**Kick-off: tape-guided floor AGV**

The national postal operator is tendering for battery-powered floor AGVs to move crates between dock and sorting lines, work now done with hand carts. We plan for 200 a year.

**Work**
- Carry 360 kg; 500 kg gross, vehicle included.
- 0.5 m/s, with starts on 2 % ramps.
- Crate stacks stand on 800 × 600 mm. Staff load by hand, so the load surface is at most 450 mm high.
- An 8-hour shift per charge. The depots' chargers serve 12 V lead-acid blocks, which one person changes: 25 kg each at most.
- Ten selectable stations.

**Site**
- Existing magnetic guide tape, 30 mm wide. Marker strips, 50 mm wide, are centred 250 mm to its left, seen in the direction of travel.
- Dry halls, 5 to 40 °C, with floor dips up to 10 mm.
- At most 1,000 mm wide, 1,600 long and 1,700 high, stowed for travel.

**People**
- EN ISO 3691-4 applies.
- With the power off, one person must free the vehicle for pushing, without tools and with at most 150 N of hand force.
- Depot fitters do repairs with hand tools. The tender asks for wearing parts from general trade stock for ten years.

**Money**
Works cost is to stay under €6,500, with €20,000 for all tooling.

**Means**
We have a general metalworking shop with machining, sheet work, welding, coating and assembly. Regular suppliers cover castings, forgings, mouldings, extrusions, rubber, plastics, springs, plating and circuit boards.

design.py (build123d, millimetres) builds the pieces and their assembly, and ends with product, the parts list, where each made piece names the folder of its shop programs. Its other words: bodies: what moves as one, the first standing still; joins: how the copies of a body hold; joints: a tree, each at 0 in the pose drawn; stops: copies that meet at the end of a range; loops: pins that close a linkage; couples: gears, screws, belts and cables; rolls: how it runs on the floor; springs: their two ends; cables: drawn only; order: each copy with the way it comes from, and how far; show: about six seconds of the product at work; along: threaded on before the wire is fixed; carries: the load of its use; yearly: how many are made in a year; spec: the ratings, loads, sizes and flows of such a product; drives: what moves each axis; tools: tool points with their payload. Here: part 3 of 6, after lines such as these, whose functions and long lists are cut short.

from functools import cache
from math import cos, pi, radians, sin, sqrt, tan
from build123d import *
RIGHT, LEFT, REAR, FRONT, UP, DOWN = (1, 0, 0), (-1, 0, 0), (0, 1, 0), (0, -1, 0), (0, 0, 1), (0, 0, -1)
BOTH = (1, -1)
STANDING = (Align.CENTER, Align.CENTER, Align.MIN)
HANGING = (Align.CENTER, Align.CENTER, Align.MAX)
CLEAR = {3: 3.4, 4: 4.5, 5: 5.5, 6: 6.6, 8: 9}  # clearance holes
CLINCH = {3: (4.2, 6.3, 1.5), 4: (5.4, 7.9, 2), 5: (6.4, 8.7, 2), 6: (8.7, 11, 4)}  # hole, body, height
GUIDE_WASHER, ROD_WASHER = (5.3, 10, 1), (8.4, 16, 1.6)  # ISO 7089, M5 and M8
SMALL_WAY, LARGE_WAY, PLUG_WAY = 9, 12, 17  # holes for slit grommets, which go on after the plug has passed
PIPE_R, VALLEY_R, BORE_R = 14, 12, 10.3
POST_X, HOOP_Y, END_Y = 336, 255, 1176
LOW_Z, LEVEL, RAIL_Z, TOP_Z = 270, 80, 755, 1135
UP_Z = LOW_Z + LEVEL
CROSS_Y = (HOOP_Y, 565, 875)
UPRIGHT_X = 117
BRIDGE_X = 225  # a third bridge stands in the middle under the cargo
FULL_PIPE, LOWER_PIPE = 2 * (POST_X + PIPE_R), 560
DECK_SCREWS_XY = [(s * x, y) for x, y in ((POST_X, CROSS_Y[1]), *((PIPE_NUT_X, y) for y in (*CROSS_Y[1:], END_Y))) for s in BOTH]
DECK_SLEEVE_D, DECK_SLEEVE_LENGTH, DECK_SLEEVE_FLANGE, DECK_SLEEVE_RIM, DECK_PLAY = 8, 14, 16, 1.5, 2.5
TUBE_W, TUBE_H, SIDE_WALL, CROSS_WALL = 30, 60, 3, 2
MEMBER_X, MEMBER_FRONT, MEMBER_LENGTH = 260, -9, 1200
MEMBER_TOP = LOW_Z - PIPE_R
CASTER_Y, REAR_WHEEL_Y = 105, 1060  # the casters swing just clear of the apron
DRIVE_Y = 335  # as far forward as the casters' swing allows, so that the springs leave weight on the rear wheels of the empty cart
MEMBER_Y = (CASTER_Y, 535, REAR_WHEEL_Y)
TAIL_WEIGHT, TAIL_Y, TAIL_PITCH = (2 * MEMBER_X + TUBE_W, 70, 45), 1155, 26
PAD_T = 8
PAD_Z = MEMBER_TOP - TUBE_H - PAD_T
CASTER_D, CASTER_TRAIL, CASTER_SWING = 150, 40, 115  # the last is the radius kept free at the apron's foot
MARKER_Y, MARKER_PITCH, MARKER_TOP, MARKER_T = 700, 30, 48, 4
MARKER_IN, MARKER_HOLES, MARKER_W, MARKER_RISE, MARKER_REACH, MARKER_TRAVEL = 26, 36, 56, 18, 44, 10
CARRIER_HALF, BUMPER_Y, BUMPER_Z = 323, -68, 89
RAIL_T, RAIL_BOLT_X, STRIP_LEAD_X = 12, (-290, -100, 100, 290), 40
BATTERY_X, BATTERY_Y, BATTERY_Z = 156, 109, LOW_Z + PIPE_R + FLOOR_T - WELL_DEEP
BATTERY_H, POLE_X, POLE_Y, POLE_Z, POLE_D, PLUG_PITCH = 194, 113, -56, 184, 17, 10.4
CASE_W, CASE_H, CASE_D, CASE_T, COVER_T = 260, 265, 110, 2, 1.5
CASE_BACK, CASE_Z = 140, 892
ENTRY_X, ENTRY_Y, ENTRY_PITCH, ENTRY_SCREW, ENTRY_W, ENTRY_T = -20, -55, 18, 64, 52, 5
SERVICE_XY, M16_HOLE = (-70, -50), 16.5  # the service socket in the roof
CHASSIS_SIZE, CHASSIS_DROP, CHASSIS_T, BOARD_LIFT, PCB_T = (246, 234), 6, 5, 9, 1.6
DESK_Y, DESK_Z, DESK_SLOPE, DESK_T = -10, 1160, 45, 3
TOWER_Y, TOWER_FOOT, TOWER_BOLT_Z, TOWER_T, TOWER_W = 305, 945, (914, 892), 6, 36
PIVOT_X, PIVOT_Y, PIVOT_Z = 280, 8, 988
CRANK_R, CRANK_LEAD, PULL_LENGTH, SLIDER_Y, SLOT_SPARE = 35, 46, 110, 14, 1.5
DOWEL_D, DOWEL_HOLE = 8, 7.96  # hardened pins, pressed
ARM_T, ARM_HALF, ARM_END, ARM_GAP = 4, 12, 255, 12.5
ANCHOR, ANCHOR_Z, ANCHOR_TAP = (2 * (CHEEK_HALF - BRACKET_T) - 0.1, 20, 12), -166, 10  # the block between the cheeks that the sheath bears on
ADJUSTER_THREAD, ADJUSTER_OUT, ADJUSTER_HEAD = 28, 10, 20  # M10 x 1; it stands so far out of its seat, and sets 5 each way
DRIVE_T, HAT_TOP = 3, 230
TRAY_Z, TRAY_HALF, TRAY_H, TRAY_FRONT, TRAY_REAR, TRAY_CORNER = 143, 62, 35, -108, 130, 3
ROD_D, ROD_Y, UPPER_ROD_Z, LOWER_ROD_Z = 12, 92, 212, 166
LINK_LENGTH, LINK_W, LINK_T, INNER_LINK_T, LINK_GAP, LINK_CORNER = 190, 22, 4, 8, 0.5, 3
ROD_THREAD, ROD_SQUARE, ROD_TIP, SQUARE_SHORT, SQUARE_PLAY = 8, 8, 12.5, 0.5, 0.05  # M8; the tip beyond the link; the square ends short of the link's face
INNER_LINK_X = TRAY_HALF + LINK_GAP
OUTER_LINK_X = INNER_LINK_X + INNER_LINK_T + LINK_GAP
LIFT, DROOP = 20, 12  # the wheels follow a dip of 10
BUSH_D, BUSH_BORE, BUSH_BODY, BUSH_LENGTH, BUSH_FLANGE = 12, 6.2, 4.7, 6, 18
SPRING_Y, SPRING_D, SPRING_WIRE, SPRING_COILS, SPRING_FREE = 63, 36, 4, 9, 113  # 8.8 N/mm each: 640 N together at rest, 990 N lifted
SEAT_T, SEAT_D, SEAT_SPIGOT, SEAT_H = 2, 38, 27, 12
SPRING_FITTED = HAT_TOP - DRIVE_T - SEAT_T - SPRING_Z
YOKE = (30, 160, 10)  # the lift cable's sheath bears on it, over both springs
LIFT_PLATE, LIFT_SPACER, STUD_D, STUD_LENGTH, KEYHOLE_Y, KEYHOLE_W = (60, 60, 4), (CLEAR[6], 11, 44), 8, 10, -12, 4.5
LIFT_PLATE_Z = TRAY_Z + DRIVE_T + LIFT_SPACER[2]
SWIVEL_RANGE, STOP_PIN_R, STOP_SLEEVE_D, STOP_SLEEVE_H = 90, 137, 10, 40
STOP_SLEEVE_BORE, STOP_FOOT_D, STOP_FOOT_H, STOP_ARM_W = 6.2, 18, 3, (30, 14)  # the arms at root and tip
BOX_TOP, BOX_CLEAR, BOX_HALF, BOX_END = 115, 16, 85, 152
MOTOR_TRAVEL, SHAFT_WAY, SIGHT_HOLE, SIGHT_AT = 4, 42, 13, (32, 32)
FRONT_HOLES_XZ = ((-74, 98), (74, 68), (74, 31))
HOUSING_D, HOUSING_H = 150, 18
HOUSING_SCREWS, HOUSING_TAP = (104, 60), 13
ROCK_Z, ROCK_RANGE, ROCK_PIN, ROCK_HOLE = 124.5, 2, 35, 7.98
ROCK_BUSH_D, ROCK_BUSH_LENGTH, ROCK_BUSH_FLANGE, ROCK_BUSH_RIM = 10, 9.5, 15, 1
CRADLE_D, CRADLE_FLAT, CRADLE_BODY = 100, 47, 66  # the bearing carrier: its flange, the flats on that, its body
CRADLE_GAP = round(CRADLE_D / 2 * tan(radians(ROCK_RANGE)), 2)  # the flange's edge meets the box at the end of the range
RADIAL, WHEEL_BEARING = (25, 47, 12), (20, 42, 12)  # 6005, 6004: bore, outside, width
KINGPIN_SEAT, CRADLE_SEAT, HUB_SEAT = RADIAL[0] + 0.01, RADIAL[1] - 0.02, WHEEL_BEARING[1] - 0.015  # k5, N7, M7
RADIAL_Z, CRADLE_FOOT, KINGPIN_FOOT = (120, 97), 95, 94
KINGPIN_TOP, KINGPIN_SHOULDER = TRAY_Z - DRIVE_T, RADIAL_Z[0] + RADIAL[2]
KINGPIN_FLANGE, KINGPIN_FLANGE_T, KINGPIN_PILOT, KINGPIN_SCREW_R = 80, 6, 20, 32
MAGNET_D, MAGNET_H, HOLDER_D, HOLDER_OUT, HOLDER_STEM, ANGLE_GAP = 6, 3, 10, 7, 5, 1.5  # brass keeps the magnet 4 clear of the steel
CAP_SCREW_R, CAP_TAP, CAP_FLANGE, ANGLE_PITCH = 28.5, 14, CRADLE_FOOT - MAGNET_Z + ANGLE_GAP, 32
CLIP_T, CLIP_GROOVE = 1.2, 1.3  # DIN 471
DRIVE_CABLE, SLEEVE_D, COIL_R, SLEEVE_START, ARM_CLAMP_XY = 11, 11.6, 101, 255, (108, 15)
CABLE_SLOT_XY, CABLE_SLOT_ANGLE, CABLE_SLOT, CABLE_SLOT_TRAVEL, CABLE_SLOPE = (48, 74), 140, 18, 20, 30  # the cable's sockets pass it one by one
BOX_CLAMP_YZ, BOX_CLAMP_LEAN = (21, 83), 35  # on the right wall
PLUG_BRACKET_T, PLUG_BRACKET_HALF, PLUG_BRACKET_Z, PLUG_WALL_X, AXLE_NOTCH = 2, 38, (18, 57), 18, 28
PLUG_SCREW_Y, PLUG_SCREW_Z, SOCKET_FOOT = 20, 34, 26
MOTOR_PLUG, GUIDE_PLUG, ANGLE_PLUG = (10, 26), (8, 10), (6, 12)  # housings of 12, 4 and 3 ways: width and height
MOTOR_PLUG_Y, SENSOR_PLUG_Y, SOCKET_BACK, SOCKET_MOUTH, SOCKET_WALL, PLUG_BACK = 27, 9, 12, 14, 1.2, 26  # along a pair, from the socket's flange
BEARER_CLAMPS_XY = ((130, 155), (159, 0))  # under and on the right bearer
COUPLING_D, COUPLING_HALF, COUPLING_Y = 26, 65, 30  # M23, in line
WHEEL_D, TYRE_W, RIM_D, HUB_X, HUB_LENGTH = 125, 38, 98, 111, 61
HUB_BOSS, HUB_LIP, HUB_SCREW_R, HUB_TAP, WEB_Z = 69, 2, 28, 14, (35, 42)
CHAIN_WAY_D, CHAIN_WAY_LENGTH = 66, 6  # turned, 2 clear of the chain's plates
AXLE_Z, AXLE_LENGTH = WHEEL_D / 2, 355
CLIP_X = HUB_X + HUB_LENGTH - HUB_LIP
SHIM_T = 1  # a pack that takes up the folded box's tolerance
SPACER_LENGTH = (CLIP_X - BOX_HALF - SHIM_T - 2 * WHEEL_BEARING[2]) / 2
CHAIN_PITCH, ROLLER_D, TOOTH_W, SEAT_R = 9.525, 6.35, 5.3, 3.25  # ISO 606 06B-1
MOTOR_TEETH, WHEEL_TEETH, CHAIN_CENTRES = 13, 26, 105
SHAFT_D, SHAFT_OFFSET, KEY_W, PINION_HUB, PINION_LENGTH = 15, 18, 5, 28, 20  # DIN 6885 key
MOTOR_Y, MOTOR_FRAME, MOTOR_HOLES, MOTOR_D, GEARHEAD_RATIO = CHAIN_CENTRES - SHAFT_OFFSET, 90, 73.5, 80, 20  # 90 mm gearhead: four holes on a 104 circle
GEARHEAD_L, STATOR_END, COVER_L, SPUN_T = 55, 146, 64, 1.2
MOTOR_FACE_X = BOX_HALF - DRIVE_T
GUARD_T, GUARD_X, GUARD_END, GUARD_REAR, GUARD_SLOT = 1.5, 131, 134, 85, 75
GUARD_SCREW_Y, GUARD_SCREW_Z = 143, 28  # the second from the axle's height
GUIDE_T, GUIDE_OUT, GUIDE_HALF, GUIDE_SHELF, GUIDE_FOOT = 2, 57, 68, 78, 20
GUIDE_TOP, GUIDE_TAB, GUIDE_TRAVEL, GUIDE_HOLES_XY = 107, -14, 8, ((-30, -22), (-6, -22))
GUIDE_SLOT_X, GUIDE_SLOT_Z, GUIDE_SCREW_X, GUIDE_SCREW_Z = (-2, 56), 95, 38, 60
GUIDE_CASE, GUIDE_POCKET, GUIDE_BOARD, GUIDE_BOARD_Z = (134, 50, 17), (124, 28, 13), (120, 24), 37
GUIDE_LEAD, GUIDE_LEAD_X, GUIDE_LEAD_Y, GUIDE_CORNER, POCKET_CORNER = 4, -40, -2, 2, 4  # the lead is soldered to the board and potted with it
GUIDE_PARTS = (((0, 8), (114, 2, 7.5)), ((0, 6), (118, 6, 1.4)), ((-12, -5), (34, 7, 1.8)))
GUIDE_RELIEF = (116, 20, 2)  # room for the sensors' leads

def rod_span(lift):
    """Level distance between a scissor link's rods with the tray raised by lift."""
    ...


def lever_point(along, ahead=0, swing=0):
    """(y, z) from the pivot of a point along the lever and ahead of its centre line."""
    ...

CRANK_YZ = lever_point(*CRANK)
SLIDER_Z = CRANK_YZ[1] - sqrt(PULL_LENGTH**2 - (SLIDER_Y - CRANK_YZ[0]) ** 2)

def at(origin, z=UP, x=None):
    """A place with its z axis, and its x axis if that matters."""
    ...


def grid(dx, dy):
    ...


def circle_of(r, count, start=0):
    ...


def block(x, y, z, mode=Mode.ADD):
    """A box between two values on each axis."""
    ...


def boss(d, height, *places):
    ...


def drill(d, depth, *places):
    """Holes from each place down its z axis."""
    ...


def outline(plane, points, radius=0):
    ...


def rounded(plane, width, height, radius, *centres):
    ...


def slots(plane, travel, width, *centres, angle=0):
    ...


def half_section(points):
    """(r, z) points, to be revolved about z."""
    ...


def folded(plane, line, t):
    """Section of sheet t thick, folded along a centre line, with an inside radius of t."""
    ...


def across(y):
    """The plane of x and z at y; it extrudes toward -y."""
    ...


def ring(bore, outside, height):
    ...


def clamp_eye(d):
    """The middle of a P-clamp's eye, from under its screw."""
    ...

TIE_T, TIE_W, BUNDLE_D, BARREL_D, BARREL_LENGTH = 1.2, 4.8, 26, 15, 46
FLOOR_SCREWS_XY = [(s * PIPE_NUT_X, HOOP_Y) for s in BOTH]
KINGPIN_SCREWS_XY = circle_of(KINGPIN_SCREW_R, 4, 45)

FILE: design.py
def make_stop_plate():
    face, tip, (root_w, tip_w) = STOP_SLEEVE_D / 2, STOP_PIN_R + 10, STOP_ARM_W
    arm = [(tip, face), (tip, face + tip_w), (KINGPIN_FLANGE / 2, face + root_w)]
    with BuildPart() as plate:
        with BuildSketch() as arms:
            Polygon(*arm, *[(-x, y) for x, y in arm[::-1]], align=None)
            fillet([corner for corner in arms.vertices() if abs(corner.X) == tip], 3)
            Circle(KINGPIN_FLANGE / 2)
        extrude(amount=DRIVE_T)
        drill(KINGPIN_PILOT + 0.3, DRIVE_T, (0, 0, DRIVE_T))
        drill(CLEAR[6], DRIVE_T, *[(x, y, DRIVE_T) for x, y in KINGPIN_SCREWS_XY])
        drill(CLINCH[5][0], DRIVE_T, (*ARM_CLAMP_XY, DRIVE_T))
    return plate.part


LINK_EYE, LINK_EYES_XY = ROD_SQUARE + SQUARE_PLAY, [(s * LINK_LENGTH / 2, 0) for s in BOTH]


def link_blank(pivot, t):
    """With the pilot holes of its squares."""
    with BuildPart() as blank:
        Box(LINK_LENGTH + LINK_W, LINK_W, t, align=STANDING)
        chamfer(blank.edges().filter_by(Axis.Z), LINK_CORNER)
        drill(ROD_SQUARE, t, *[(x, y, t) for x, y in LINK_EYES_XY])
        drill(pivot, t, (0, 0, t))
    return blank.part


def scissor_link(pivot, t):
    with BuildPart() as link:
        add(link_blank(pivot, t))
        with Locations(*LINK_EYES_XY):
            Box(LINK_EYE, LINK_EYE, t, align=STANDING, mode=Mode.SUBTRACT)
    return link.part


INNER_LINK, OUTER_LINK = (6, INNER_LINK_T), (BUSH_D + 0.1, LINK_T)


def make_inner_link():
    return scissor_link(*INNER_LINK)


def make_outer_link():
    return scissor_link(*OUTER_LINK)


def rod_end(shoulder, t):
    """(r, z) as turned, from the end of the square to the end of the thread."""
    square, tip, r = shoulder + t - SQUARE_SHORT, shoulder + t + ROD_TIP, ROD_THREAD / 2
    return [(ROD_D / 2, square - 1.2), (ROD_D / 2 - 1.2, square), (r, square), (r, tip - 1), (r - 1, tip)]


def cross_rod(shoulder, t):
    half = [*rod_end(shoulder, t), (0, shoulder + t + ROD_TIP)]
    with BuildPart() as rod:
        revolve(half_section(half + [(r, -z) for r, z in half[::-1]]), Axis.Z)
        for s in BOTH:
            with BuildSketch(Plane.XY.offset(s * shoulder)):
                Circle(ROD_D)
                Rectangle(ROD_SQUARE, ROD_SQUARE, mode=Mode.SUBTRACT)
            extrude(amount=s * (t - SQUARE_SHORT), mode=Mode.SUBTRACT)
    return rod.part


def make_inner_rod():
    return cross_rod(INNER_LINK_X, INNER_LINK_T)


def make_outer_rod():
    return cross_rod(OUTER_LINK_X, LINK_T)


def make_spring():
    return ring(SPRING_D - 2 * SPRING_WIRE, SPRING_D, SPRING_FITTED)


SEAT_PROFILE = [(SEAT_D / 2, 0), (SEAT_D / 2, SEAT_T), (SEAT_SPIGOT / 2, SEAT_T), (SEAT_SPIGOT / 2, SEAT_H - 2), (SEAT_SPIGOT / 2 - 1, SEAT_H)]


def make_spring_seat():
    with BuildPart() as seat:
        revolve(half_section([(3, 0), *SEAT_PROFILE, (3, SEAT_H)]), Axis.Z)
    return seat.part


# ======== Drive unit: swivel

# From the foot up; the origin lies in the flange's top face.
KINGPIN_PROFILE = [(r, z - KINGPIN_TOP) for r, z in (
    (KINGPIN_SEAT / 2 - 0.6, KINGPIN_FOOT), (KINGPIN_SEAT / 2, KINGPIN_FOOT + 0.6), (KINGPIN_SEAT / 2, KINGPIN_SHOULDER), (15, KINGPIN_SHOULDER),
    (15, KINGPIN_TOP - KINGPIN_FLANGE_T), (KINGPIN_FLANGE / 2, KINGPIN_TOP - KINGPIN_FLANGE_T), (KINGPIN_FLANGE / 2, KINGPIN_TOP))]
PILOT_PROFILE = [(KINGPIN_PILOT / 2, 0), (KINGPIN_PILOT / 2, 2 * DRIVE_T - 0.6), (KINGPIN_PILOT / 2 - 0.6, 2 * DRIVE_T)]
KINGPIN_GROOVE, AXLE_GROOVE = 23.9, 19  # DIN 471, 25 and 20
KINGPIN_SPACER = (RADIAL[0] + 0.2, 30, RADIAL_Z[0] - RADIAL_Z[1] - RADIAL[2])


def clip_groove(d, z):
    add(Pos(0, 0, z) * ring(d, d + 4, CLIP_GROOVE), mode=Mode.SUBTRACT)


def make_kingpin():
    foot = KINGPIN_FOOT - KINGPIN_TOP
    with BuildPart() as kingpin:
        revolve(half_section([(0, foot), *KINGPIN_PROFILE, *PILOT_PROFILE, (0, 2 * DRIVE_T)]), Axis.Z)
        clip_groove(KINGPIN_GROOVE, RADIAL_Z[1] - CLIP_GROOVE - KINGPIN_TOP)
        drill(MAGNET_D + 0.1, HOLDER_STEM + 1, at((0, 0, foot), DOWN))
        drill(6, KINGPIN_FLANGE_T, *KINGPIN_SCREWS_XY)
    return kingpin.part


def make_kingpin_spacer():
    return ring(*KINGPIN_SPACER)


HOLDER_PROFILE = [(MAGNET_D / 2 - 0.4, HOLDER_STEM), (MAGNET_D / 2, HOLDER_STEM - 0.4), (MAGNET_D / 2, 0), (HOLDER_D / 2, 0)]


def make_magnet_holder():
    """Origin on the kingpin's foot. The sensor's zero is taught once the magnet is glued."""
    with BuildPart() as holder:
        revolve(half_section([(0, HOLDER_STEM), *HOLDER_PROFILE, (HOLDER_D / 2, -HOLDER_OUT), (0, -HOLDER_OUT)]), Axis.Z)
        drill(MAGNET_D + 0.1, MAGNET_H, at((0, 0, -HOLDER_OUT), DOWN))
    return holder.part


def from_rock(*points):
    """(r, z) from the rocking axis, which is the carrier's origin."""
    return [(r, z - ROCK_Z) for r, z in points]


CRADLE_OUTSIDE = from_rock((CRADLE_BODY / 2 - 0.8, CRADLE_FOOT), (CRADLE_BODY / 2, CRADLE_FOOT + 0.8), (CRADLE_BODY / 2, BOX_TOP + CRADLE_GAP), (CRADLE_D / 2, BOX_TOP + CRADLE_GAP))
UPPER_SEAT, LOWER_SEAT = (from_rock((CRADLE_SEAT / 2 + 0.6, mouth), (CRADLE_SEAT / 2, mouth + lead), (CRADLE_SEAT / 2, floor), (21, floor))
                          for mouth, lead, floor in ((KINGPIN_SHOULDER, -0.6, RADIAL_Z[0]), (CRADLE_FOOT, 0.6, RADIAL_Z[1] + RADIAL[2])))
BUSH_SEATS = [at((0, s * CRADLE_FLAT, 0), (0, s, 0)) for s in BOTH]
BUSH_SEAT_DEEP, DRILL_POINT = ROCK_BUSH_LENGTH + 2.5, 0.3 * ROCK_BUSH_D
CAP_SCREWS_XY = circle_of(CAP_SCREW_R, 4, 45)
CAP_TAPS = [at((x, y, CRADLE_FOOT - ROCK_Z), DOWN) for x, y in CAP_SCREWS_XY]


def make_bearing_carrier():
    with BuildPart() as carrier:
        revolve(half_section([*CRADLE_OUTSIDE, (CRADLE_D / 2, UPPER_SEAT[0][1]), *UPPER_SEAT, *LOWER_SEAT[::-1]]), Axis.Z)
        Box(2 * CRADLE_D, 2 * CRADLE_FLAT, CRADLE_D, mode=Mode.INTERSECT)
        drill(ROCK_BUSH_D, BUSH_SEAT_DEEP, *BUSH_SEATS)
        with Locations(*[seat * Pos(0, 0, -BUSH_SEAT_DEEP) for seat in BUSH_SEATS]):
            Cone(0, ROCK_BUSH_D / 2, DRILL_POINT, align=HANGING, mode=Mode.SUBTRACT)
        drill(4, CAP_TAP, *CAP_TAPS)
    return carrier.part


def make_rocking_bush():
    """Its flange lies on the carrier at z = 0, and takes the wheels' pull."""
    r, bore, end = ROCK_BUSH_D / 2 + 0.01, DOWEL_D / 2 + 0.02, ROCK_BUSH_RIM - ROCK_BUSH_LENGTH
    with BuildPart() as bush:
        revolve(half_section([(bore, end), (r - 0.3, end), (r, end + 0.6), (r, 0), (ROCK_BUSH_FLANGE / 2, 0), (ROCK_BUSH_FLANGE / 2, ROCK_BUSH_RIM), (bore, ROCK_BUSH_RIM)]), Axis.Z)
    return bush.part


HOUSING_EDGE, WINDOW_FLAT = 3, CRADLE_FLAT + ROCK_BUSH_RIM + 0.1
PIN_MOUTHS = [at((0, s * HOUSING_D / 2, ROCK_Z - BOX_TOP), (0, s, 0)) for s in BOTH]
HOUSING_TAPS = [at((x, y, 0), DOWN) for x, y in grid(*HOUSING_SCREWS)]


@cache
def housing_window():
    with BuildSketch() as window:
        Circle(CRADLE_D / 2 + 1)
        Rectangle(HOUSING_D, 2 * WINDOW_FLAT, mode=Mode.INTERSECT)
        fillet([corner for corner in window.vertices() if abs(corner.Y) > 1], 8)
    return window.sketch


def make_swivel_housing():
    """Origin in the face that sits on the motor box."""
    with BuildPart() as housing:
        Cylinder(HOUSING_D / 2, HOUSING_H, align=STANDING)
        fillet(housing.edges().sort_by(Axis.Z)[-1], HOUSING_EDGE)
        extrude(housing_window(), HOUSING_H, mode=Mode.SUBTRACT)
        drill(ROCK_HOLE, HOUSING_D / 2, *PIN_MOUTHS)
        drill(6, HOUSING_TAP, *HOUSING_TAPS)
    return housing.part


CAP_RIM = RADIAL_Z[1] - CRADLE_FOOT
CAP_OUTSIDE = [(CRADLE_BODY / 2, -CAP_FLANGE), (CRADLE_BODY / 2, 0), (RADIAL[1] / 2 - 0.1, 0), (RADIAL[1] / 2 - 0.1, CAP_RIM - 0.5), (RADIAL[1] / 2 - 0.6, CAP_RIM)]
CAP_INSIDE = [(21, CAP_RIM), (21, -2), (HOLDER_D / 2 + 1, -2)]


def make_bearing_cap():
    with BuildPart() as cap:
        revolve(half_section([(CAP_INSIDE[-1][0], -CAP_FLANGE), *CAP_OUTSIDE, *CAP_INSIDE]), Axis.Z)
        drill(CLEAR[4], CAP_FLANGE, *CAP_SCREWS_XY)
        drill(3, CAP_FLANGE, *[(s * ANGLE_PITCH / 2, 0) for s in BOTH])
    return cap.part


def make_angle_sensor():
    with BuildPart() as sensor:
        extrude(slots(Plane.XY, ANGLE_PITCH, 9, (0, 0)), -4)
        boss(24, 10, (0, 0, -10))
        drill(CLEAR[3], 4, *[(s * ANGLE_PITCH / 2, 0) for s in BOTH])
    return sensor.part


STOP_PROFILE = [(STOP_SLEEVE_D / 2, STOP_SLEEVE_H), (STOP_SLEEVE_D / 2, STOP_FOOT_H + 1), (STOP_SLEEVE_D / 2 + 1, STOP_FOOT_H), (STOP_FOOT_D / 2, STOP_FOOT_H)]


def make_stop_sleeve():
    with BuildPart() as sleeve:
        revolve(half_section([(STOP_SLEEVE_BORE / 2, STOP_SLEEVE_H), *STOP_PROFILE, (STOP_FOOT_D / 2, 0), (STOP_SLEEVE_BORE / 2, 0)]), Axis.Z)
    return sleeve.part


BOX_WALL_SCREWS = [at((BOX_HALF, y, z), RIGHT) for y, z in (BOX_CLAMP_YZ, *((s * PLUG_SCREW_Y, PLUG_SCREW_Z) for s in BOTH))]  # the cable clamp's, then the plug bracket's


GUARD_SCREWS = [at((BOX_HALF, -GUARD_SCREW_Y, AXLE_Z + s * GUARD_SCREW_Z), RIGHT) for s in BOTH]  # the right chain guard's


def make_motor_box():
    """Origin on the swivel axis, in the top face."""
    t, m, deep, axle = DRIVE_T, DRIVE_T / 2, BOX_TOP - BOX_CLEAR, AXLE_Z - BOX_TOP
    with BuildPart() as box:
        extrude(folded(Plane.XZ, [(m - BOX_HALF, -deep), (m - BOX_HALF, -m), (BOX_HALF - m, -m), (BOX_HALF - m, -deep)], t), BOX_END - 2 * t, both=True)
        extrude(folded(Plane.YZ, [(m - BOX_END, -deep), (m - BOX_END, -m), (BOX_END - m, -m), (BOX_END - m, -deep)], t), BOX_HALF - 2 * t, both=True)
        for s in BOTH:
            block((s * MOTOR_FACE_X, s * BOX_HALF), (-BOX_END, BOX_END), (-deep, -2 * t))
            block((0.4 - MOTOR_FACE_X, MOTOR_FACE_X - 0.4), (s * (BOX_END - t), s * BOX_END), (-deep, -2 * t - 1))
            wall = Plane((s * MOTOR_FACE_X, 0, axle), x_dir=(0, s, 0), z_dir=(s, 0, 0))
            # slots let the gearhead slide to set the chain; the other motor's tail comes through the arch
            extrude(slots(wall, MOTOR_TRAVEL, CLEAR[6], *[(x - MOTOR_Y, y) for x, y in grid(MOTOR_HOLES, MOTOR_HOLES)]), t, mode=Mode.SUBTRACT)
            extrude(slots(wall, MOTOR_TRAVEL, SHAFT_WAY, (-CHAIN_CENTRES, 0)), t, mode=Mode.SUBTRACT)
            extrude(rounded(wall, MOTOR_D + MOTOR_TRAVEL + 3, 2 * MOTOR_D, MOTOR_D / 2, (MOTOR_Y, 1.5 - MOTOR_D / 2)), t, mode=Mode.SUBTRACT)
            drill(SIGHT_HOLE, t, wall.location * Pos(*SIGHT_AT, t))
        drill(WHEEL_BEARING[0] + 0.05, 2 * BOX_HALF, at((BOX_HALF, 0, axle), RIGHT))
        drill(CRADLE_BODY + 4, t, (0, 0, 0))
        drill(CLEAR[6], t, *grid(*HOUSING_SCREWS))
        drill(STOP_SLEEVE_BORE, t, (0, -STOP_PIN_R))
        extrude(slots(Plane.XY, CABLE_SLOT_TRAVEL, CABLE_SLOT, CABLE_SLOT_XY, angle=CABLE_SLOT_ANGLE), -t, mode=Mode.SUBTRACT)
        drill(CLEAR[5], t, *[Pos(0, 0, -BOX_TOP) * place for place in BOX_WALL_SCREWS])
        drill(CLINCH[4][0], t, *[Rot(0, 0, turn) * Pos(0, 0, -BOX_TOP) * place for turn in (0, 180) for place in GUARD_SCREWS])
        drill(4, t, *[at((x, -BOX_END, z - BOX_TOP), FRONT) for x, z in FRONT_HOLES_XZ])
        drill(CLINCH[5][0], t, *[at((x, -BOX_END, GUIDE_SLOT_Z - BOX_TOP), FRONT) for x in GUIDE_SLOT_X])
        drill(PLUG_WAY, t, at((GUIDE_LEAD_X, -BOX_END, GUIDE_BOARD_Z - BOX_TOP), FRONT))
    return box.part


def make_chain_guard():
    """The right one; it keeps the drive's origin. Its slot lets it be pushed on past the wheel's hub."""
    t, m, half = GUARD_T, GUARD_T / 2, AXLE_Z - BOX_CLEAR
    face, end, top, low = GUARD_X - m, m - GUARD_END, AXLE_Z + half - m, AXLE_Z - half + m
    with BuildPart() as guard:
        extrude(folded(Plane.XY.offset(AXLE_Z), [(BOX_HALF + m, 1 - BOX_END), (BOX_HALF + m, end), (face, end), (face, end + 10)], t), half - 2 * t, both=True)
        extrude(folded(across(GUARD_REAR), [(BOX_HALF + 1, top), (face, top), (face, low), (BOX_HALF + 1, low)], t), GUARD_REAR + GUARD_END - 2 * t)
        extrude(slots(Plane.YZ.offset(GUARD_X), 2 * GUARD_REAR, GUARD_SLOT, (GUARD_REAR, AXLE_Z)), -t, mode=Mode.SUBTRACT)
        drill(CLEAR[4], t, *[place * Pos(0, 0, t) for place in GUARD_SCREWS])
    return guard.part


def make_oval_grommet():
    """Pushed into its slot toward -z; the cable passes at a slant, along x."""
    with BuildPart() as part:
        extrude(slots(Plane.XY, CABLE_SLOT_TRAVEL, CABLE_SLOT, (0, 0)), -DRIVE_T)
        extrude(slots(Plane.XY, CABLE_SLOT_TRAVEL, CABLE_SLOT + 3, (0, 0)), 1)
        extrude(slots(Plane.XY, CABLE_SLOT_TRAVEL, CABLE_SLOT - 2.6, (0, 0)), DRIVE_T, both=True, mode=Mode.SUBTRACT)
    return part.part


# Each socket: its housing and its place across the bracket
DRIVE_SOCKETS = {"right motor": (MOTOR_PLUG, -MOTOR_PLUG_Y), "left motor": (MOTOR_PLUG, MOTOR_PLUG_Y), "guide": (GUIDE_PLUG, -SENSOR_PLUG_Y), "angle": (ANGLE_PLUG, SENSOR_PLUG_Y)}


def socket_place(name):
    """On the back of the bracket's wall; z runs toward the plug, y up."""
    (_, height), y = DRIVE_SOCKETS[name]
    return at((PLUG_WALL_X + PLUG_BRACKET_T, y, SOCKET_FOOT + height / 2), LEFT, FRONT)


def make_plug_bracket():
    """It keeps the drive's origin. Its floor carries the cable's tails and shields them from below."""
    t, m, (low, high) = PLUG_BRACKET_T, PLUG_BRACKET_T / 2, PLUG_BRACKET_Z
    with BuildPart() as bracket:
        extrude(folded(Plane.XZ, [(PLUG_WALL_X + m, high), (PLUG_WALL_X + m, low + m), (MOTOR_FACE_X - m, low + m), (MOTOR_FACE_X - m, PLUG_SCREW_Z + 11)], t), PLUG_BRACKET_HALF, both=True)
        drill(AXLE_NOTCH, t, at((PLUG_WALL_X, 0, AXLE_Z), LEFT))
        drill(CLINCH[5][0], t, *[place * Pos(0, 0, -DRIVE_T) for place in BOX_WALL_SCREWS[1:]])
        for name, ((width, height), _) in DRIVE_SOCKETS.items():
            extrude(rounded(Plane(socket_place(name)), width + 0.2, height + 0.2, 0.5), t, mode=Mode.SUBTRACT)
    return bracket.part


def socket_key_rib(width, height, play, mode):
    """In an upper corner of the pocket, so that the plug enters one way only."""
    x, y = width / 2 - SOCKET_WALL, height / 2 - SOCKET_WALL
    block((x - 1 - play, x), (y - 1.5 - play, y), (4, SOCKET_MOUTH), mode)


def panel_socket(width, height):
    """Its flange lies on the bracket at z = 0."""
    t, x, y = PLUG_BRACKET_T, width / 2, height / 2
    with BuildPart() as socket:
        extrude(rounded(Plane.XY.offset(-SOCKET_BACK), width, height, 0.5), SOCKET_BACK + SOCKET_MOUTH)
        extrude(rounded(Plane.XY, width + 4, height + 2, 0.5), -1.5)
        extrude(outline(Plane.XZ, [(-x - 0.7, t), (x + 0.7, t), (x - 0.3, t + 6), (0.3 - x, t + 6)]), 2.5, both=True)
        block((SOCKET_WALL - x, x - SOCKET_WALL), (SOCKET_WALL - y, y - SOCKET_WALL), (4, SOCKET_MOUTH), Mode.SUBTRACT)
        socket_key_rib(width, height, 0, Mode.ADD)
        block((-1.6, 1.6), (-y, SOCKET_WALL - y), (7, 11), Mode.SUBTRACT)  # the latch's window
    return socket.part


def lead_plug(width, height):
    """Mated, from its socket's origin. The latch lies underneath."""
    x, y, nose = width / 2, height / 2, SOCKET_WALL + 0.1
    latch = [(-y, 19), (-y, 21), (-y - 1, 21), (-y - 2, PLUG_BACK), (-y - 3, PLUG_BACK), (-y - 1.3, 19), (-y - 1.3, 8), (-y - 0.3, 8), (0.6 - y, 10.2), (0.6 - y, 11), (-y - 0.3, 11), (-y - 0.3, 19)]
    with BuildPart() as plug:
        block((nose - x, x - nose), (nose - y, y - nose), (4.5, SOCKET_MOUTH))
        socket_key_rib(width, height, 0.1, Mode.SUBTRACT)
        extrude(rounded(Plane.XY.offset(SOCKET_MOUTH), width, height, 0.5), PLUG_BACK - SOCKET_MOUTH)
        extrude(outline(Plane.YZ, latch), 1.5, both=True)
    return plug.part


def make_sleeve_tie():
    """About the cable, which runs along z."""
    with BuildPart() as tie:
        Cylinder(SLEEVE_D / 2 + TIE_T, TIE_W)
        block((SLEEVE_D / 2, SLEEVE_D / 2 + 6), (-2.5, 2.5), (-3.5, 3.5))
        Hole(SLEEVE_D / 2)
    return tie.part


def coupling_body(start):
    """(r, z) of a shell with its cable gland, from start outward."""
    r = COUPLING_D / 2
    return [(r, start), (r, COUPLING_HALF - 16), (r - 2, COUPLING_HALF - 14), (r - 2, COUPLING_HALF - 2), (r - 4, COUPLING_HALF), (0, COUPLING_HALF)]

def make_drive_socket():
    """Its keyed nose points to -z."""
    with BuildPart() as socket:
        revolve(half_section([(0, -16), (11, -16), (11.5, -15.5), (11.5, 0), *coupling_body(0)]), Axis.Z)
        block((10, 12.5), (-1, 1), (-14, 0))
    return socket.part


def make_drive_plug():
    """With its coupling nut; the mouth is at z = 0."""
    with BuildPart() as plug:
        revolve(half_section([(0, 16), (11.5, 16), (11.5, 0), (14, 0), (14, 20), *coupling_body(20)]), Axis.Z)
        block((10, 12.5), (-1, 1), (0, 14), Mode.SUBTRACT)
    return plug.part


# ======== Drive unit: gearmotors, about the motor's axis, with the gearhead's face at z = 0

def make_gearhead():
    with BuildPart() as gearhead:
        extrude(rounded(Plane.XY, MOTOR_FRAME, MOTOR_FRAME, 6), -GEARHEAD_L)
        boss(40, 5, (-SHAFT_OFFSET, 0, 0))
        drill(SHAFT_D + 0.1, 51, (-SHAFT_OFFSET, 0, 5))
        drill(27.4, 12.2, (-SHAFT_OFFSET, 0, -27.9))
        drill(10.2, 28, (0, 0, -27))
        drill(6, 16, *grid(MOTOR_HOLES, MOTOR_HOLES))
    return gearhead.part


KEY_FROM, KEY_LENGTH, KEY_DEEP, KEYWAY_TO = 10, 18, 3, 9.8


def make_output_shaft():
    with BuildPart() as shaft:
        boss(SHAFT_D, 79, (0, 0, -45))
        boss(27, 12, (0, 0, -40))
        drill(2.5, 4, (0, 0, 34))
        extrude(slots(Plane.YZ.offset(SHAFT_D / 2 - KEY_DEEP), KEY_LENGTH - KEY_W, KEY_W, (0, KEY_FROM + KEY_LENGTH / 2), angle=90), KEY_W, mode=Mode.SUBTRACT)
    return shaft.part


def make_shaft_key():
    with BuildPart() as key:
        extrude(slots(Plane.YZ.offset(SHAFT_D / 2 - KEY_DEEP), KEY_LENGTH - KEY_W, KEY_W, (0, KEY_FROM + KEY_LENGTH / 2), angle=90), KEY_W)
    return key.part


COVER_BORE = MOTOR_D - 2 * SPUN_T
COVER_SCREWS = [at((s * MOTOR_D / 2, 0, -STATOR_END - 6), (s, 0, 0)) for s in BOTH]
BRAKE_Z, BRAKE_L, ENCODER_L = -STATOR_END - 12, 28, 18


def make_motor_stator():
    with BuildPart() as stator:
        extrude(rounded(Plane.XY.offset(-GEARHEAD_L), MOTOR_FRAME, MOTOR_FRAME, 6), -8)
        boss(MOTOR_D, STATOR_END - GEARHEAD_L, (0, 0, -STATOR_END))
        boss(COVER_BORE - 0.2, 12, (0, 0, BRAKE_Z))
        block((30, 46), (-16, 16), (-104, -74))  # outlet of the leads
        drill(10.1, 110, (0, 0, -GEARHEAD_L))
        drill(44, 60.2, (0, 0, -74.9))
        drill(3, 9, *COVER_SCREWS)
    return stator.part


def make_motor_rotor():
    with BuildPart() as rotor:
        revolve(half_section([(0, -28), (4, -28), (4, -50), (5, -50), (5, -75), (21.5, -75), (21.5, -135), (5, -135), (5, -200), (0, -200)]), Axis.Z)
    return rotor.part


def make_motor_brake():
    """Coil, armature gap and pressure plate."""
    with BuildPart() as brake:
        revolve(half_section([(5.1, 0), (33, 0), (33, -5), (27, -5), (27, -9), (33, -9), (33, -BRAKE_L), (5.1, -BRAKE_L)]), Axis.Z)
    return brake.part


def make_motor_encoder():
    return ring(10.2, 40, ENCODER_L)


COVER_CORNER = 5


def make_motor_cover():
    """The mouth is at z = 0, the closed end toward -z."""
    with BuildPart() as cover:
        Cylinder(MOTOR_D / 2, COVER_L, align=HANGING)
        fillet(cover.edges().sort_by(Axis.Z)[0], COVER_CORNER)
        offset(amount=-SPUN_T, openings=cover.faces().sort_by(Axis.Z)[-1])
        drill(CLEAR[3], 4, *[Pos(0, 0, STATOR_END) * place for place in COVER_SCREWS])
    return cover.part


# ======== Drive unit: chains and wheels

def pitch_radius(teeth):
    return CHAIN_PITCH / 2 / sin(pi / teeth)


def seat(teeth, k):
    """The centre of roller seat k; seat 0 lies on +x."""
    return Vector(pitch_radius(teeth), 0).rotate(Axis.Z, 360 * k / teeth)


@cache
def sprocket_outline(teeth):
    """Each flank is the path of a roller as it swings about its neighbour."""
    flank, rise = CHAIN_PITCH - SEAT_R, 32
    here, ahead = seat(teeth, 0), seat(teeth, 1)
    chord = (ahead - here).normalized()
    root, foot = here - Vector(SEAT_R, 0), here + chord * SEAT_R
    mid, tip = (ahead - chord.rotate(Axis.Z, a) * flank for a in (rise / 2, rise))
    with BuildSketch() as sketch:
        with BuildLine():
            for k in range(teeth):
                left, right = ([Vector(p.X, s * p.Y).rotate(Axis.Z, 360 * k / teeth) for p in (foot, mid, tip)] for s in (-1, 1))
                ThreePointArc(*left[::-1])
                ThreePointArc(left[0], root.rotate(Axis.Z, 360 * k / teeth), right[0])
                ThreePointArc(*right)
                Line(right[2], left[2].rotate(Axis.Z, 360 / teeth))
        make_face()
    return sketch.sketch


SET_SCREW = at((0, PINION_HUB / 2, -12), REAR)


def make_motor_sprocket():
    """The teeth lie just under z = 0, the hub further down."""
    with BuildPart() as sprocket:
        extrude(sprocket_outline(MOTOR_TEETH), -TOOTH_W)
        boss(PINION_HUB, PINION_LENGTH, (0, 0, -PINION_LENGTH))
        drill(SHAFT_D + 0.02, PINION_LENGTH, (0, 0, 0))
        block((0, KEYWAY_TO), (-KEY_W / 2, KEY_W / 2), (-PINION_LENGTH, 0), Mode.SUBTRACT)
        drill(5, PINION_HUB / 2, SET_SCREW)
    return sprocket.part


HUB_SCREWS_XY = circle_of(HUB_SCREW_R, 4, 45)
SPROCKET_SPIGOT, SPROCKET_BORE = BOX_HALF + SHIM_T + SPACER_LENGTH - HUB_X - 0.1, 37
BEARING_Z = SPROCKET_SPIGOT + 0.1  # the sprocket's face seats first
SPROCKET_PROFILE = [(HUB_SEAT / 2 - less, z) for less, z in ((0.03, 0), (0.03, SPROCKET_SPIGOT - 0.4), (0.43, SPROCKET_SPIGOT))]


def make_wheel_sprocket():
    """Its spigot enters the hub and holds the inner bearing's outer ring."""
    with BuildPart() as sprocket:
        extrude(sprocket_outline(WHEEL_TEETH), -TOOTH_W)
        revolve(half_section([(0, 0), *SPROCKET_PROFILE, (0, SPROCKET_SPIGOT)]), Axis.Z)
        Hole(SPROCKET_BORE / 2)
        drill(CLEAR[5], TOOTH_W, *HUB_SCREWS_XY)
    return sprocket.part


@cache
def make_chain():
    """42 links, about the wheel's sprocket; the motor's lies toward -x."""
    wheel = [seat(WHEEL_TEETH, k) for k in range(-7, 8)]
    motor = [-seat(MOTOR_TEETH, k) - Vector(CHAIN_CENTRES, 0) for k in range(-3, 4)]
    strand = lambda a, b: [a + (b - a) * k / 11 for k in range(1, 11)]
    rollers = wheel + strand(wheel[-1], motor[0]) + motor + strand(motor[-1], wheel[0])
    links = [at((a + b) / 2, UP, b - a) for a, b in zip(rollers, rollers[1:] + rollers[:1])]
    with BuildPart() as chain:
        boss(ROLLER_D, 5.8, *[Pos(p.X, p.Y, -2.9) for p in rollers])
        for s in BOTH:
            for some, z, thick in ((links[::2], 2.9, 1.3), (links[1::2], 4.2, 1)):
                extrude(slots(Plane.XY.offset(s * z), CHAIN_PITCH, 8.2 if thick > 1 else 7.4, *some), s * thick)
        boss(3.3, 12.6, *[Pos(p.X, p.Y, -6.3) for p in rollers])
    return chain.part


def make_axle():
    half = [(WHEEL_BEARING[0] / 2, AXLE_LENGTH / 2 - 1), (WHEEL_BEARING[0] / 2 - 1, AXLE_LENGTH / 2), (0, AXLE_LENGTH / 2)]
    with BuildPart() as axle:
        revolve(half_section(half + [(r, -z) for r, z in half[::-1]]), Axis.Z)
        clip_groove(AXLE_GROOVE, CLIP_X)
        clip_groove(AXLE_GROOVE, -CLIP_X - CLIP_GROOVE)
    return axle.part


AXLE_SPACER, BEARING_SPACER = (20.2, 26, SPACER_LENGTH), (37, 41.8, SPACER_LENGTH)


def make_axle_spacer():
    return ring(*AXLE_SPACER)


def make_bearing_spacer():
    return ring(*BEARING_SPACER)


RIM_Z = HUB_LENGTH - TYRE_W
HUB_BORE = [(HUB_SEAT / 2 + 0.5, 0), (HUB_SEAT / 2, 0.5), (HUB_SEAT / 2, HUB_LENGTH - HUB_LIP), (19, HUB_LENGTH - HUB_LIP)]


def hub_dishes():
    """The cast hollows on both sides of the web, with draft and round roots."""
    inner = [(HUB_BOSS / 2 - 0.2, -7), (HUB_BOSS / 2 + 1, WEB_Z[0]), (43, WEB_Z[0]), (44.8, -7)]
    outer = [(29, HUB_LENGTH + 6), (30, WEB_Z[1]), (43, WEB_Z[1]), (44, HUB_LENGTH + 6)]
    for points in (inner, outer):
        with BuildSketch(Plane.XZ) as dish:
            Polygon(*points, align=None)
            fillet(dish.vertices().filter_by_position(Axis.Y, *WEB_Z), 3)
        revolve(dish.sketch, Axis.Z, mode=Mode.SUBTRACT)


def make_wheel_hub():
    """Origin in the face that takes the sprocket."""
    with BuildPart() as hub:
        revolve(half_section([(HUB_BOSS / 2 + 3, 0), (HUB_BOSS / 2 + 3, RIM_Z), (RIM_D / 2, RIM_Z), (RIM_D / 2, HUB_LENGTH), (19, HUB_LENGTH), *HUB_BORE[::-1]]), Axis.Z)
        hub_dishes()
        add(ring(CHAIN_WAY_D, RIM_D, CHAIN_WAY_LENGTH), mode=Mode.SUBTRACT)
        drill(5, HUB_TAP, *[at((x, y, 0), DOWN) for x, y in HUB_SCREWS_XY])
    return hub.part


def make_tyre():
    with BuildPart() as tyre:
        Cylinder(WHEEL_D / 2, TYRE_W, align=STANDING)
        fillet(tyre.edges().filter_by(GeomType.CIRCLE), 4)
        Hole(RIM_D / 2)
    return tyre.part


# ======== Drive unit: guide sensor

def make_guide_bracket():
    """Origin on the motor box's front face, at the floor."""
    m = GUIDE_T / 2
    with BuildPart() as bracket:
        extrude(folded(Plane.YZ, [(-m, GUIDE_TOP), (-m, GUIDE_SHELF - m), (m - GUIDE_OUT, GUIDE_SHELF - m), (m - GUIDE_OUT, GUIDE_FOOT)], GUIDE_T), GUIDE_HALF, both=True)
        block((-GUIDE_HALF, GUIDE_TAB), (-7, 0), (GUIDE_SHELF - GUIDE_T, GUIDE_TOP), Mode.SUBTRACT)
        extrude(slots(Plane.XZ, GUIDE_TRAVEL, CLEAR[5], *[(x, GUIDE_SLOT_Z) for x in GUIDE_SLOT_X], angle=90), GUIDE_T, mode=Mode.SUBTRACT)
        drill(CLEAR[4], GUIDE_T, *[at((s * GUIDE_SCREW_X, -GUIDE_OUT, GUIDE_SCREW_Z), FRONT) for s in BOTH])
        drill(6, GUIDE_T, *[(x, y, GUIDE_SHELF) for x, y in GUIDE_HOLES_XY])
    return bracket.part


# The case is drawn lying on its back: origin under the board's middle, y down toward the floor.
GUIDE_CASE_Y = GUIDE_BOARD_Z - GUIDE_FOOT - GUIDE_CASE[1] / 2
GUIDE_TAPS_XY = [(s * GUIDE_SCREW_X, GUIDE_BOARD_Z - GUIDE_SCREW_Z) for s in BOTH]


def make_guide_case():
    top = Plane.XY.offset(GUIDE_CASE[2])
    with BuildPart() as case:
        extrude(rounded(Plane.XY, *GUIDE_CASE[:2], GUIDE_CORNER, (0, GUIDE_CASE_Y)), GUIDE_CASE[2])
        extrude(rounded(top, *GUIDE_POCKET[:2], POCKET_CORNER), -GUIDE_POCKET[2], mode=Mode.SUBTRACT)
        extrude(rounded(top, *GUIDE_RELIEF[:2], POCKET_CORNER), -GUIDE_POCKET[2] - GUIDE_RELIEF[2], mode=Mode.SUBTRACT)
        drill(4, GUIDE_CASE[2], *[(x, y, GUIDE_CASE[2]) for x, y in GUIDE_TAPS_XY])
    return case.part


def make_guide_potting():
    """It fills the pocket to the brim, round the board, its parts and the lead's jacket."""
    with BuildPart() as resin:
        extrude(rounded(Plane.XY, *GUIDE_POCKET[:2], POCKET_CORNER), GUIDE_POCKET[2])
        extrude(rounded(Plane.XY, *GUIDE_BOARD, 3), PCB_T, mode=Mode.SUBTRACT)
        for middle, size in GUIDE_PARTS:
            with Locations((*middle, PCB_T)):
                Box(*size, align=STANDING, mode=Mode.SUBTRACT)
        drill(GUIDE_LEAD, GUIDE_POCKET[2], (GUIDE_LEAD_X, GUIDE_LEAD_Y, GUIDE_POCKET[2]))
    return resin.part


# ======== Places

def facing(origin, z, y):
    return at(origin, z, Vector(y).cross(Vector(z)))


def side_way(s):
    return (s, 0, 0)


CASE = Pos(0, CASE_BACK, CASE_Z)
CHASSIS = CASE * at((0, -CASE_T - CHASSIS_T, 0), FRONT, RIGHT)
ENTRY = CASE * Pos(ENTRY_X, ENTRY_Y, -CASE_H / 2)
SERVICE = CASE * Pos(*SERVICE_XY, CASE_H / 2)
DESK = Pos(0, DESK_Y, DESK_Z) * Rot(DESK_SLOPE, 0, 0)
BUMPER = at((0, BUMPER_Y, BUMPER_Z), LEFT, FRONT)
MARKER = Pos(MEMBER_X + TUBE_W / 2, MARKER_Y, MEMBER_TOP - TUBE_H / 2)
MARKER_SENSOR = Pos(MEMBER_X + TUBE_W / 2 - MARKER_IN, MARKER_Y, MARKER_TOP)
TOWER = Pos(-POST_X, TOWER_Y, TOWER_FOOT)
PIVOT = Pos(PIVOT_X, PIVOT_Y, PIVOT_Z)
LEVER = PIVOT * at((0, 0, 0), RIGHT, (0, *lever_point(1)))
PULL = PIVOT * at((0, *CRANK_YZ), RIGHT, (0, SLIDER_Y - CRANK_YZ[0], SLIDER_Z - CRANK_YZ[1]))
SLIDER = PIVOT * Pos(0, SLIDER_Y, SLIDER_Z)
DRIVE = Pos(0, DRIVE_Y, 0)
ANCHOR_AT = PIVOT * Pos(0, SLIDER_Y, ANCHOR_Z)
ADJUSTER_SEATS = [ANCHOR_AT * at((0, 0, -ANCHOR[2] / 2), DOWN), DRIVE * Pos(0, 0, HAT_TOP + YOKE[2])]
ADJUSTERS = [place * Pos(0, 0, ADJUSTER_OUT) for place in ADJUSTER_SEATS]
STUD = DRIVE * Pos(0, 0, LIFT_PLATE_Z - DROOP - STUD_LENGTH)
STOP_PIN = DRIVE * Pos(0, -STOP_PIN_R, BOX_TOP)
SIDES = [DRIVE, DRIVE * Rot(0, 0, 180)]  # right, left
MOTORS = [side * at((MOTOR_FACE_X, -MOTOR_Y, AXLE_Z), RIGHT, REAR) for side in SIDES]
OUTPUTS = [motor * Pos(-SHAFT_OFFSET, 0, 0) * Rot(0, 0, 180) for motor in MOTORS]
PINIONS = [output * Pos(0, 0, HUB_X - MOTOR_FACE_X) for output in OUTPUTS]
HUBS = [side * at((HUB_X, 0, AXLE_Z), RIGHT, REAR) for side in SIDES]
WHEEL_BEARINGS = [hub * Pos(0, 0, z) for hub in HUBS for z in (HUB_LENGTH - HUB_LIP - WHEEL_BEARING[2], BEARING_Z)]
GUIDE = DRIVE * at((0, GUIDE_T - BOX_END - GUIDE_OUT, GUIDE_BOARD_Z), REAR, RIGHT)
GUIDE_FLOOR = GUIDE * Pos(0, 0, GUIDE_CASE[2] - GUIDE_POCKET[2])
CRADLE = DRIVE * Pos(0, 0, ROCK_Z)
ROCK_PINS = [DRIVE * Pos(0, 0, BOX_TOP) * mouth * Pos(0, 0, -ROCK_PIN - 0.5) for mouth in PIN_MOUTHS]
SWIVEL_BEARINGS = [DRIVE * Pos(0, 0, z) for z in RADIAL_Z]
BEARING_CAP = DRIVE * Pos(0, 0, CRADLE_FOOT)
OVAL_GROMMET = DRIVE * Pos(*CABLE_SLOT_XY, BOX_TOP) * Rot(0, 0, CABLE_SLOT_ANGLE)
# The drive cable's clamps: inside the motor box, on the stop plate, under the right bearer
CABLE_CLAMPS = [DRIVE * at((MOTOR_FACE_X, *BOX_CLAMP_YZ), LEFT, FRONT) * Rot(0, 0, BOX_CLAMP_LEAN), DRIVE * Pos(*ARM_CLAMP_XY, TRAY_Z), DRIVE * at((*BEARER_CLAMPS_XY[0], PAD_Z), DOWN, FRONT)]
COIL_Z = BOX_TOP + SLEEVE_D / 2 + TIE_T
SLEEVE_TIE = DRIVE * Rot(0, 0, SLEEVE_START + 2) * at((COIL_R, 0, COIL_Z), REAR, RIGHT)
BOX_SOCKETS = {name: DRIVE * socket_place(name) for name in DRIVE_SOCKETS}
SOCKET_CLAMP = DRIVE * at((*BEARER_CLAMPS_XY[1], PAD_Z + PAD_T), UP, LEFT)
DRIVE_SOCKET = SOCKET_CLAMP * Pos(clamp_eye(COUPLING_D)) * at((0, -COUPLING_Y, 0), REAR)
DRIVE_PLUG = DRIVE_SOCKET * Rot(180, 0, 0)
TAIL = Pos(0, TAIL_Y, MEMBER_TOP - TUBE_H - TAIL_WEIGHT[2] / 2)
CASTERS = [Pos(s * MEMBER_X, CASTER_Y, PAD_Z) for s in BOTH]
REAR_CASTERS = [Pos(s * MEMBER_X, REAR_WHEEL_Y, PAD_Z) for s in BOTH]
CASTER_AXLES = [place * at((0, trail, CASTER_D / 2 - PAD_Z), RIGHT) for some, trail in ((CASTERS, CASTER_TRAIL), (REAR_CASTERS, 0)) for place in some]
BATTERIES = [Pos(s * BATTERY_X, BATTERY_Y, BATTERY_Z) for s in BOTH]
MINUS_POLES = [battery * Pos(-POLE_X, POLE_Y, POLE_Z + 2) * Rot(0, 0, turn) for battery, turn in zip(BATTERIES, (-32, -38))]
PLUS_POLES = [battery * Pos(POLE_X, POLE_Y, POLE_Z + 2) * Rot(0, 0, turn) for battery, turn in zip(BATTERIES, (0, 25))]
BATTERY_PLUGS = [Pos(186, 48, BATTERY_Z + BATTERY_H + 8), Pos(-146, -4, 478) * Rot(0, -9, 0) * Rot(-35, 0, 0) * Rot(0, 0, -90)]

# Scissor: the inner links run from the upper rear rod to the lower front one, the outer links from the lower rear rod to the upper front one.
FRONT_ROD_Y = ROD_Y - rod_span(0)
SCISSOR = DRIVE * Pos(0, (ROD_Y + FRONT_ROD_Y) / 2, (UPPER_ROD_Z + LOWER_ROD_Z) / 2)
INNER_WAY, OUTER_WAY = ((0, rod_span(0), rise * (UPPER_ROD_Z - LOWER_ROD_Z)) for rise in BOTH)
INNER_RODS = [DRIVE * at((0, y, z), RIGHT, INNER_WAY) for y, z in ((ROD_Y, UPPER_ROD_Z), (FRONT_ROD_Y, LOWER_ROD_Z))]
OUTER_RODS = [DRIVE * at((0, y, z), RIGHT, OUTER_WAY) for y, z in ((ROD_Y, LOWER_ROD_Z), (FRONT_ROD_Y, UPPER_ROD_Z))]
INNER_LINKS, OUTER_LINKS = ([SCISSOR * at((s * x, 0, 0), side_way(s), along) for s in BOTH] for x, along in ((INNER_LINK_X, INNER_WAY), (OUTER_LINK_X, OUTER_WAY)))
ROD_WASHERS = [link * Pos(x, y, t) for links, t in ((INNER_LINKS, INNER_LINK_T), (OUTER_LINKS, LINK_T)) for link in links for x, y in LINK_EYES_XY]
ROD_NUTS = [washer * Pos(0, 0, ROD_WASHER[2]) for washer in ROD_WASHERS]
BUSHES = [link * Pos(0, 0, INNER_LINK_T) for link in INNER_LINKS] + [PIVOT * at((s * (ARM_GAP + ARM_T), 0, 0), side_way(s)) for s in BOTH]
SEATS = [DRIVE * at((0, s * SPRING_Y, z), way) for z, way in ((TRAY_Z + DRIVE_T, UP), (HAT_TOP - DRIVE_T, DOWN)) for s in BOTH]

# Connectors, in the order of their fitting: the place (z along the held pipe, y toward the cap), the crossing pipe, the held pipe
SIDE_PIPES, FRONT_POSTS, REAR_POSTS = {1: "Side pipe-1", -1: "Side pipe-2"}, {1: "Lever post-1", -1: "Post-1"}, {1: "Post-2", -1: "Tower post-1"}
UPRIGHTS, SIDE_RAILS, TIES = {1: "Upright-1", -1: "Upright-2"}, {1: "Short pipe-2", -1: "Short pipe-3"}, {1: "Tie pipe-1", -1: "Tie pipe-2"}
TEES = [
    *[(facing((s * POST_X, y, UP_Z), side_way(-s), UP), SIDE_PIPES[s], f"Cross pipe-{k}") for k, y in enumerate(CROSS_Y, 1) for s in BOTH],  # 1 to 6
    *[(facing((s * POST_X, y, UP_Z), way, UP), pipe_name, SIDE_PIPES[s]) for y, way, pipe_name in ((0, REAR, "End pipe-1"), (END_Y, FRONT, "End pipe-2")) for s in BOTH],  # 7 to 10
    *[(facing((0, y, UP_Z), way, UP), pipe_name, "Short pipe-1") for y, way, pipe_name in ((0, REAR, "End pipe-1"), (HOOP_Y, FRONT, "Cross pipe-1"))],  # 11, 12
    *[(facing((s * POST_X, 0, UP_Z), UP, FRONT), "End pipe-1", FRONT_POSTS[s]) for s in BOTH],  # 13, 14
    *[(facing((s * POST_X, HOOP_Y, UP_Z), UP, side_way(s)), SIDE_PIPES[s], REAR_POSTS[s]) for s in BOTH],  # 15, 16
    *[(facing((s * UPRIGHT_X, HOOP_Y, UP_Z), UP, FRONT), "Cross pipe-1", UPRIGHTS[s]) for s in BOTH],  # 17, 18
    *[(facing((s * POST_X, y, RAIL_Z), way, side_way(s)), posts[s], SIDE_RAILS[s]) for s in BOTH for y, way, posts in ((0, REAR, FRONT_POSTS), (HOOP_Y, FRONT, REAR_POSTS))],  # 19 to 22
    *[(facing((s * UPRIGHT_X, HOOP_Y, TOP_Z), DOWN, FRONT), "Top rail-2", UPRIGHTS[s]) for s in BOTH],  # 23, 24
    *[(facing((s * UPRIGHT_X, y, TOP_Z), way, UP), rail, TIES[s]) for s in BOTH for y, way, rail in ((0, REAR, "Top rail-1"), (HOOP_Y, FRONT, "Top rail-2"))],  # 25 to 28
]
BRIDGES = [(facing((s * POST_X, 0, LOW_Z), UP, FRONT), "Nose pipe-1", "End pipe-1") for s in BOTH] + [
    (facing((s * BRIDGE_X, y, LOW_Z), UP, REAR), f"Lower pipe-{k}", upper) for k, (y, upper) in enumerate(zip((*CROSS_Y, END_Y), ("Cross pipe-1", "Cross pipe-2", "Cross pipe-3", "End pipe-2")), 1) for s in BOTH] + [
    (facing((0, y, LOW_Z), UP, REAR), f"Lower pipe-{k}", f"Cross pipe-{k}") for k, y in enumerate(CROSS_Y[1:], 2)]
ELBOWS = [(facing((s * POST_X, y, TOP_Z), LEFT if s > 0 else DOWN, FRONT), rail, posts[s]) for y, rail, posts in ((0, "Top rail-1", FRONT_POSTS), (HOOP_Y, "Top rail-2", REAR_POSTS)) for s in BOTH]
OTHER_HALF, OTHER_ELBOW_HALF = Rot(0, 0, 180), at((0, 0, 0), RIGHT, UP)
CABLE_TIES = [(Pos(x, y, z) * Rot(0, 0, turn), pipe_name) for x, y, z, turn, pipe_name in (
    (-POST_X, 0, 715, 15, "Post-1"), (-POST_X, 0, 520, 15, "Post-1"), (-POST_X, HOOP_Y, 655, -110, "Tower post-1"), (-POST_X, HOOP_Y, 485, -110, "Tower post-1"),
    (POST_X, 0, 710, 130, "Lever post-1"), (POST_X, 0, 650, 100, "Lever post-1"), (-UPRIGHT_X, HOOP_Y, 580, -150, "Upright-2"))]
COUPLING_TIE = Pos(UPRIGHT_X, HOOP_Y, 592) * Rot(0, 0, -140)
CONSOLE_COUPLING = COUPLING_TIE * Pos(PIPE_R + BARREL_D / 2, 0, 6)
BUNDLE_TIES = [facing(origin, heading, UP) for origin, heading in (((52, 170, 580), (-0.75, -0.55, 0.3)), ((10, 136, 610), (-0.6, -0.5, 0.65)))]

CABLE_CLIPS = [(facing(origin, out, REAR), member) for origin, out, member in (
    *[((x, CASTER_Y, MEMBER_TOP - TUBE_H), DOWN, "Cross member-1") for x in (STRIP_LEAD_X, 180)], ((215, MEMBER_Y[1], MEMBER_TOP - TUBE_H), DOWN, "Cross member-2"),
    ((MEMBER_X - TUBE_W / 2, 330, MEMBER_TOP - TUBE_H / 2), LEFT, "Side member-1"))]
PIPE_PLUGS = [(at((s * FULL_PIPE / 2, y, z), side_way(-s)), name) for y, z, name in ((0, LOW_Z, "Nose pipe-1"), (0, UP_Z, "End pipe-1"), (END_Y, UP_Z, "End pipe-2")) for s in BOTH]
DECK_SLEEVES = [Pos(x, y, z + PIPE_R + DECK_SLEEVE_LENGTH) for z, points in ((LOW_Z, FLOOR_SCREWS_XY), (UP_Z, DECK_SCREWS_XY)) for x, y in points]
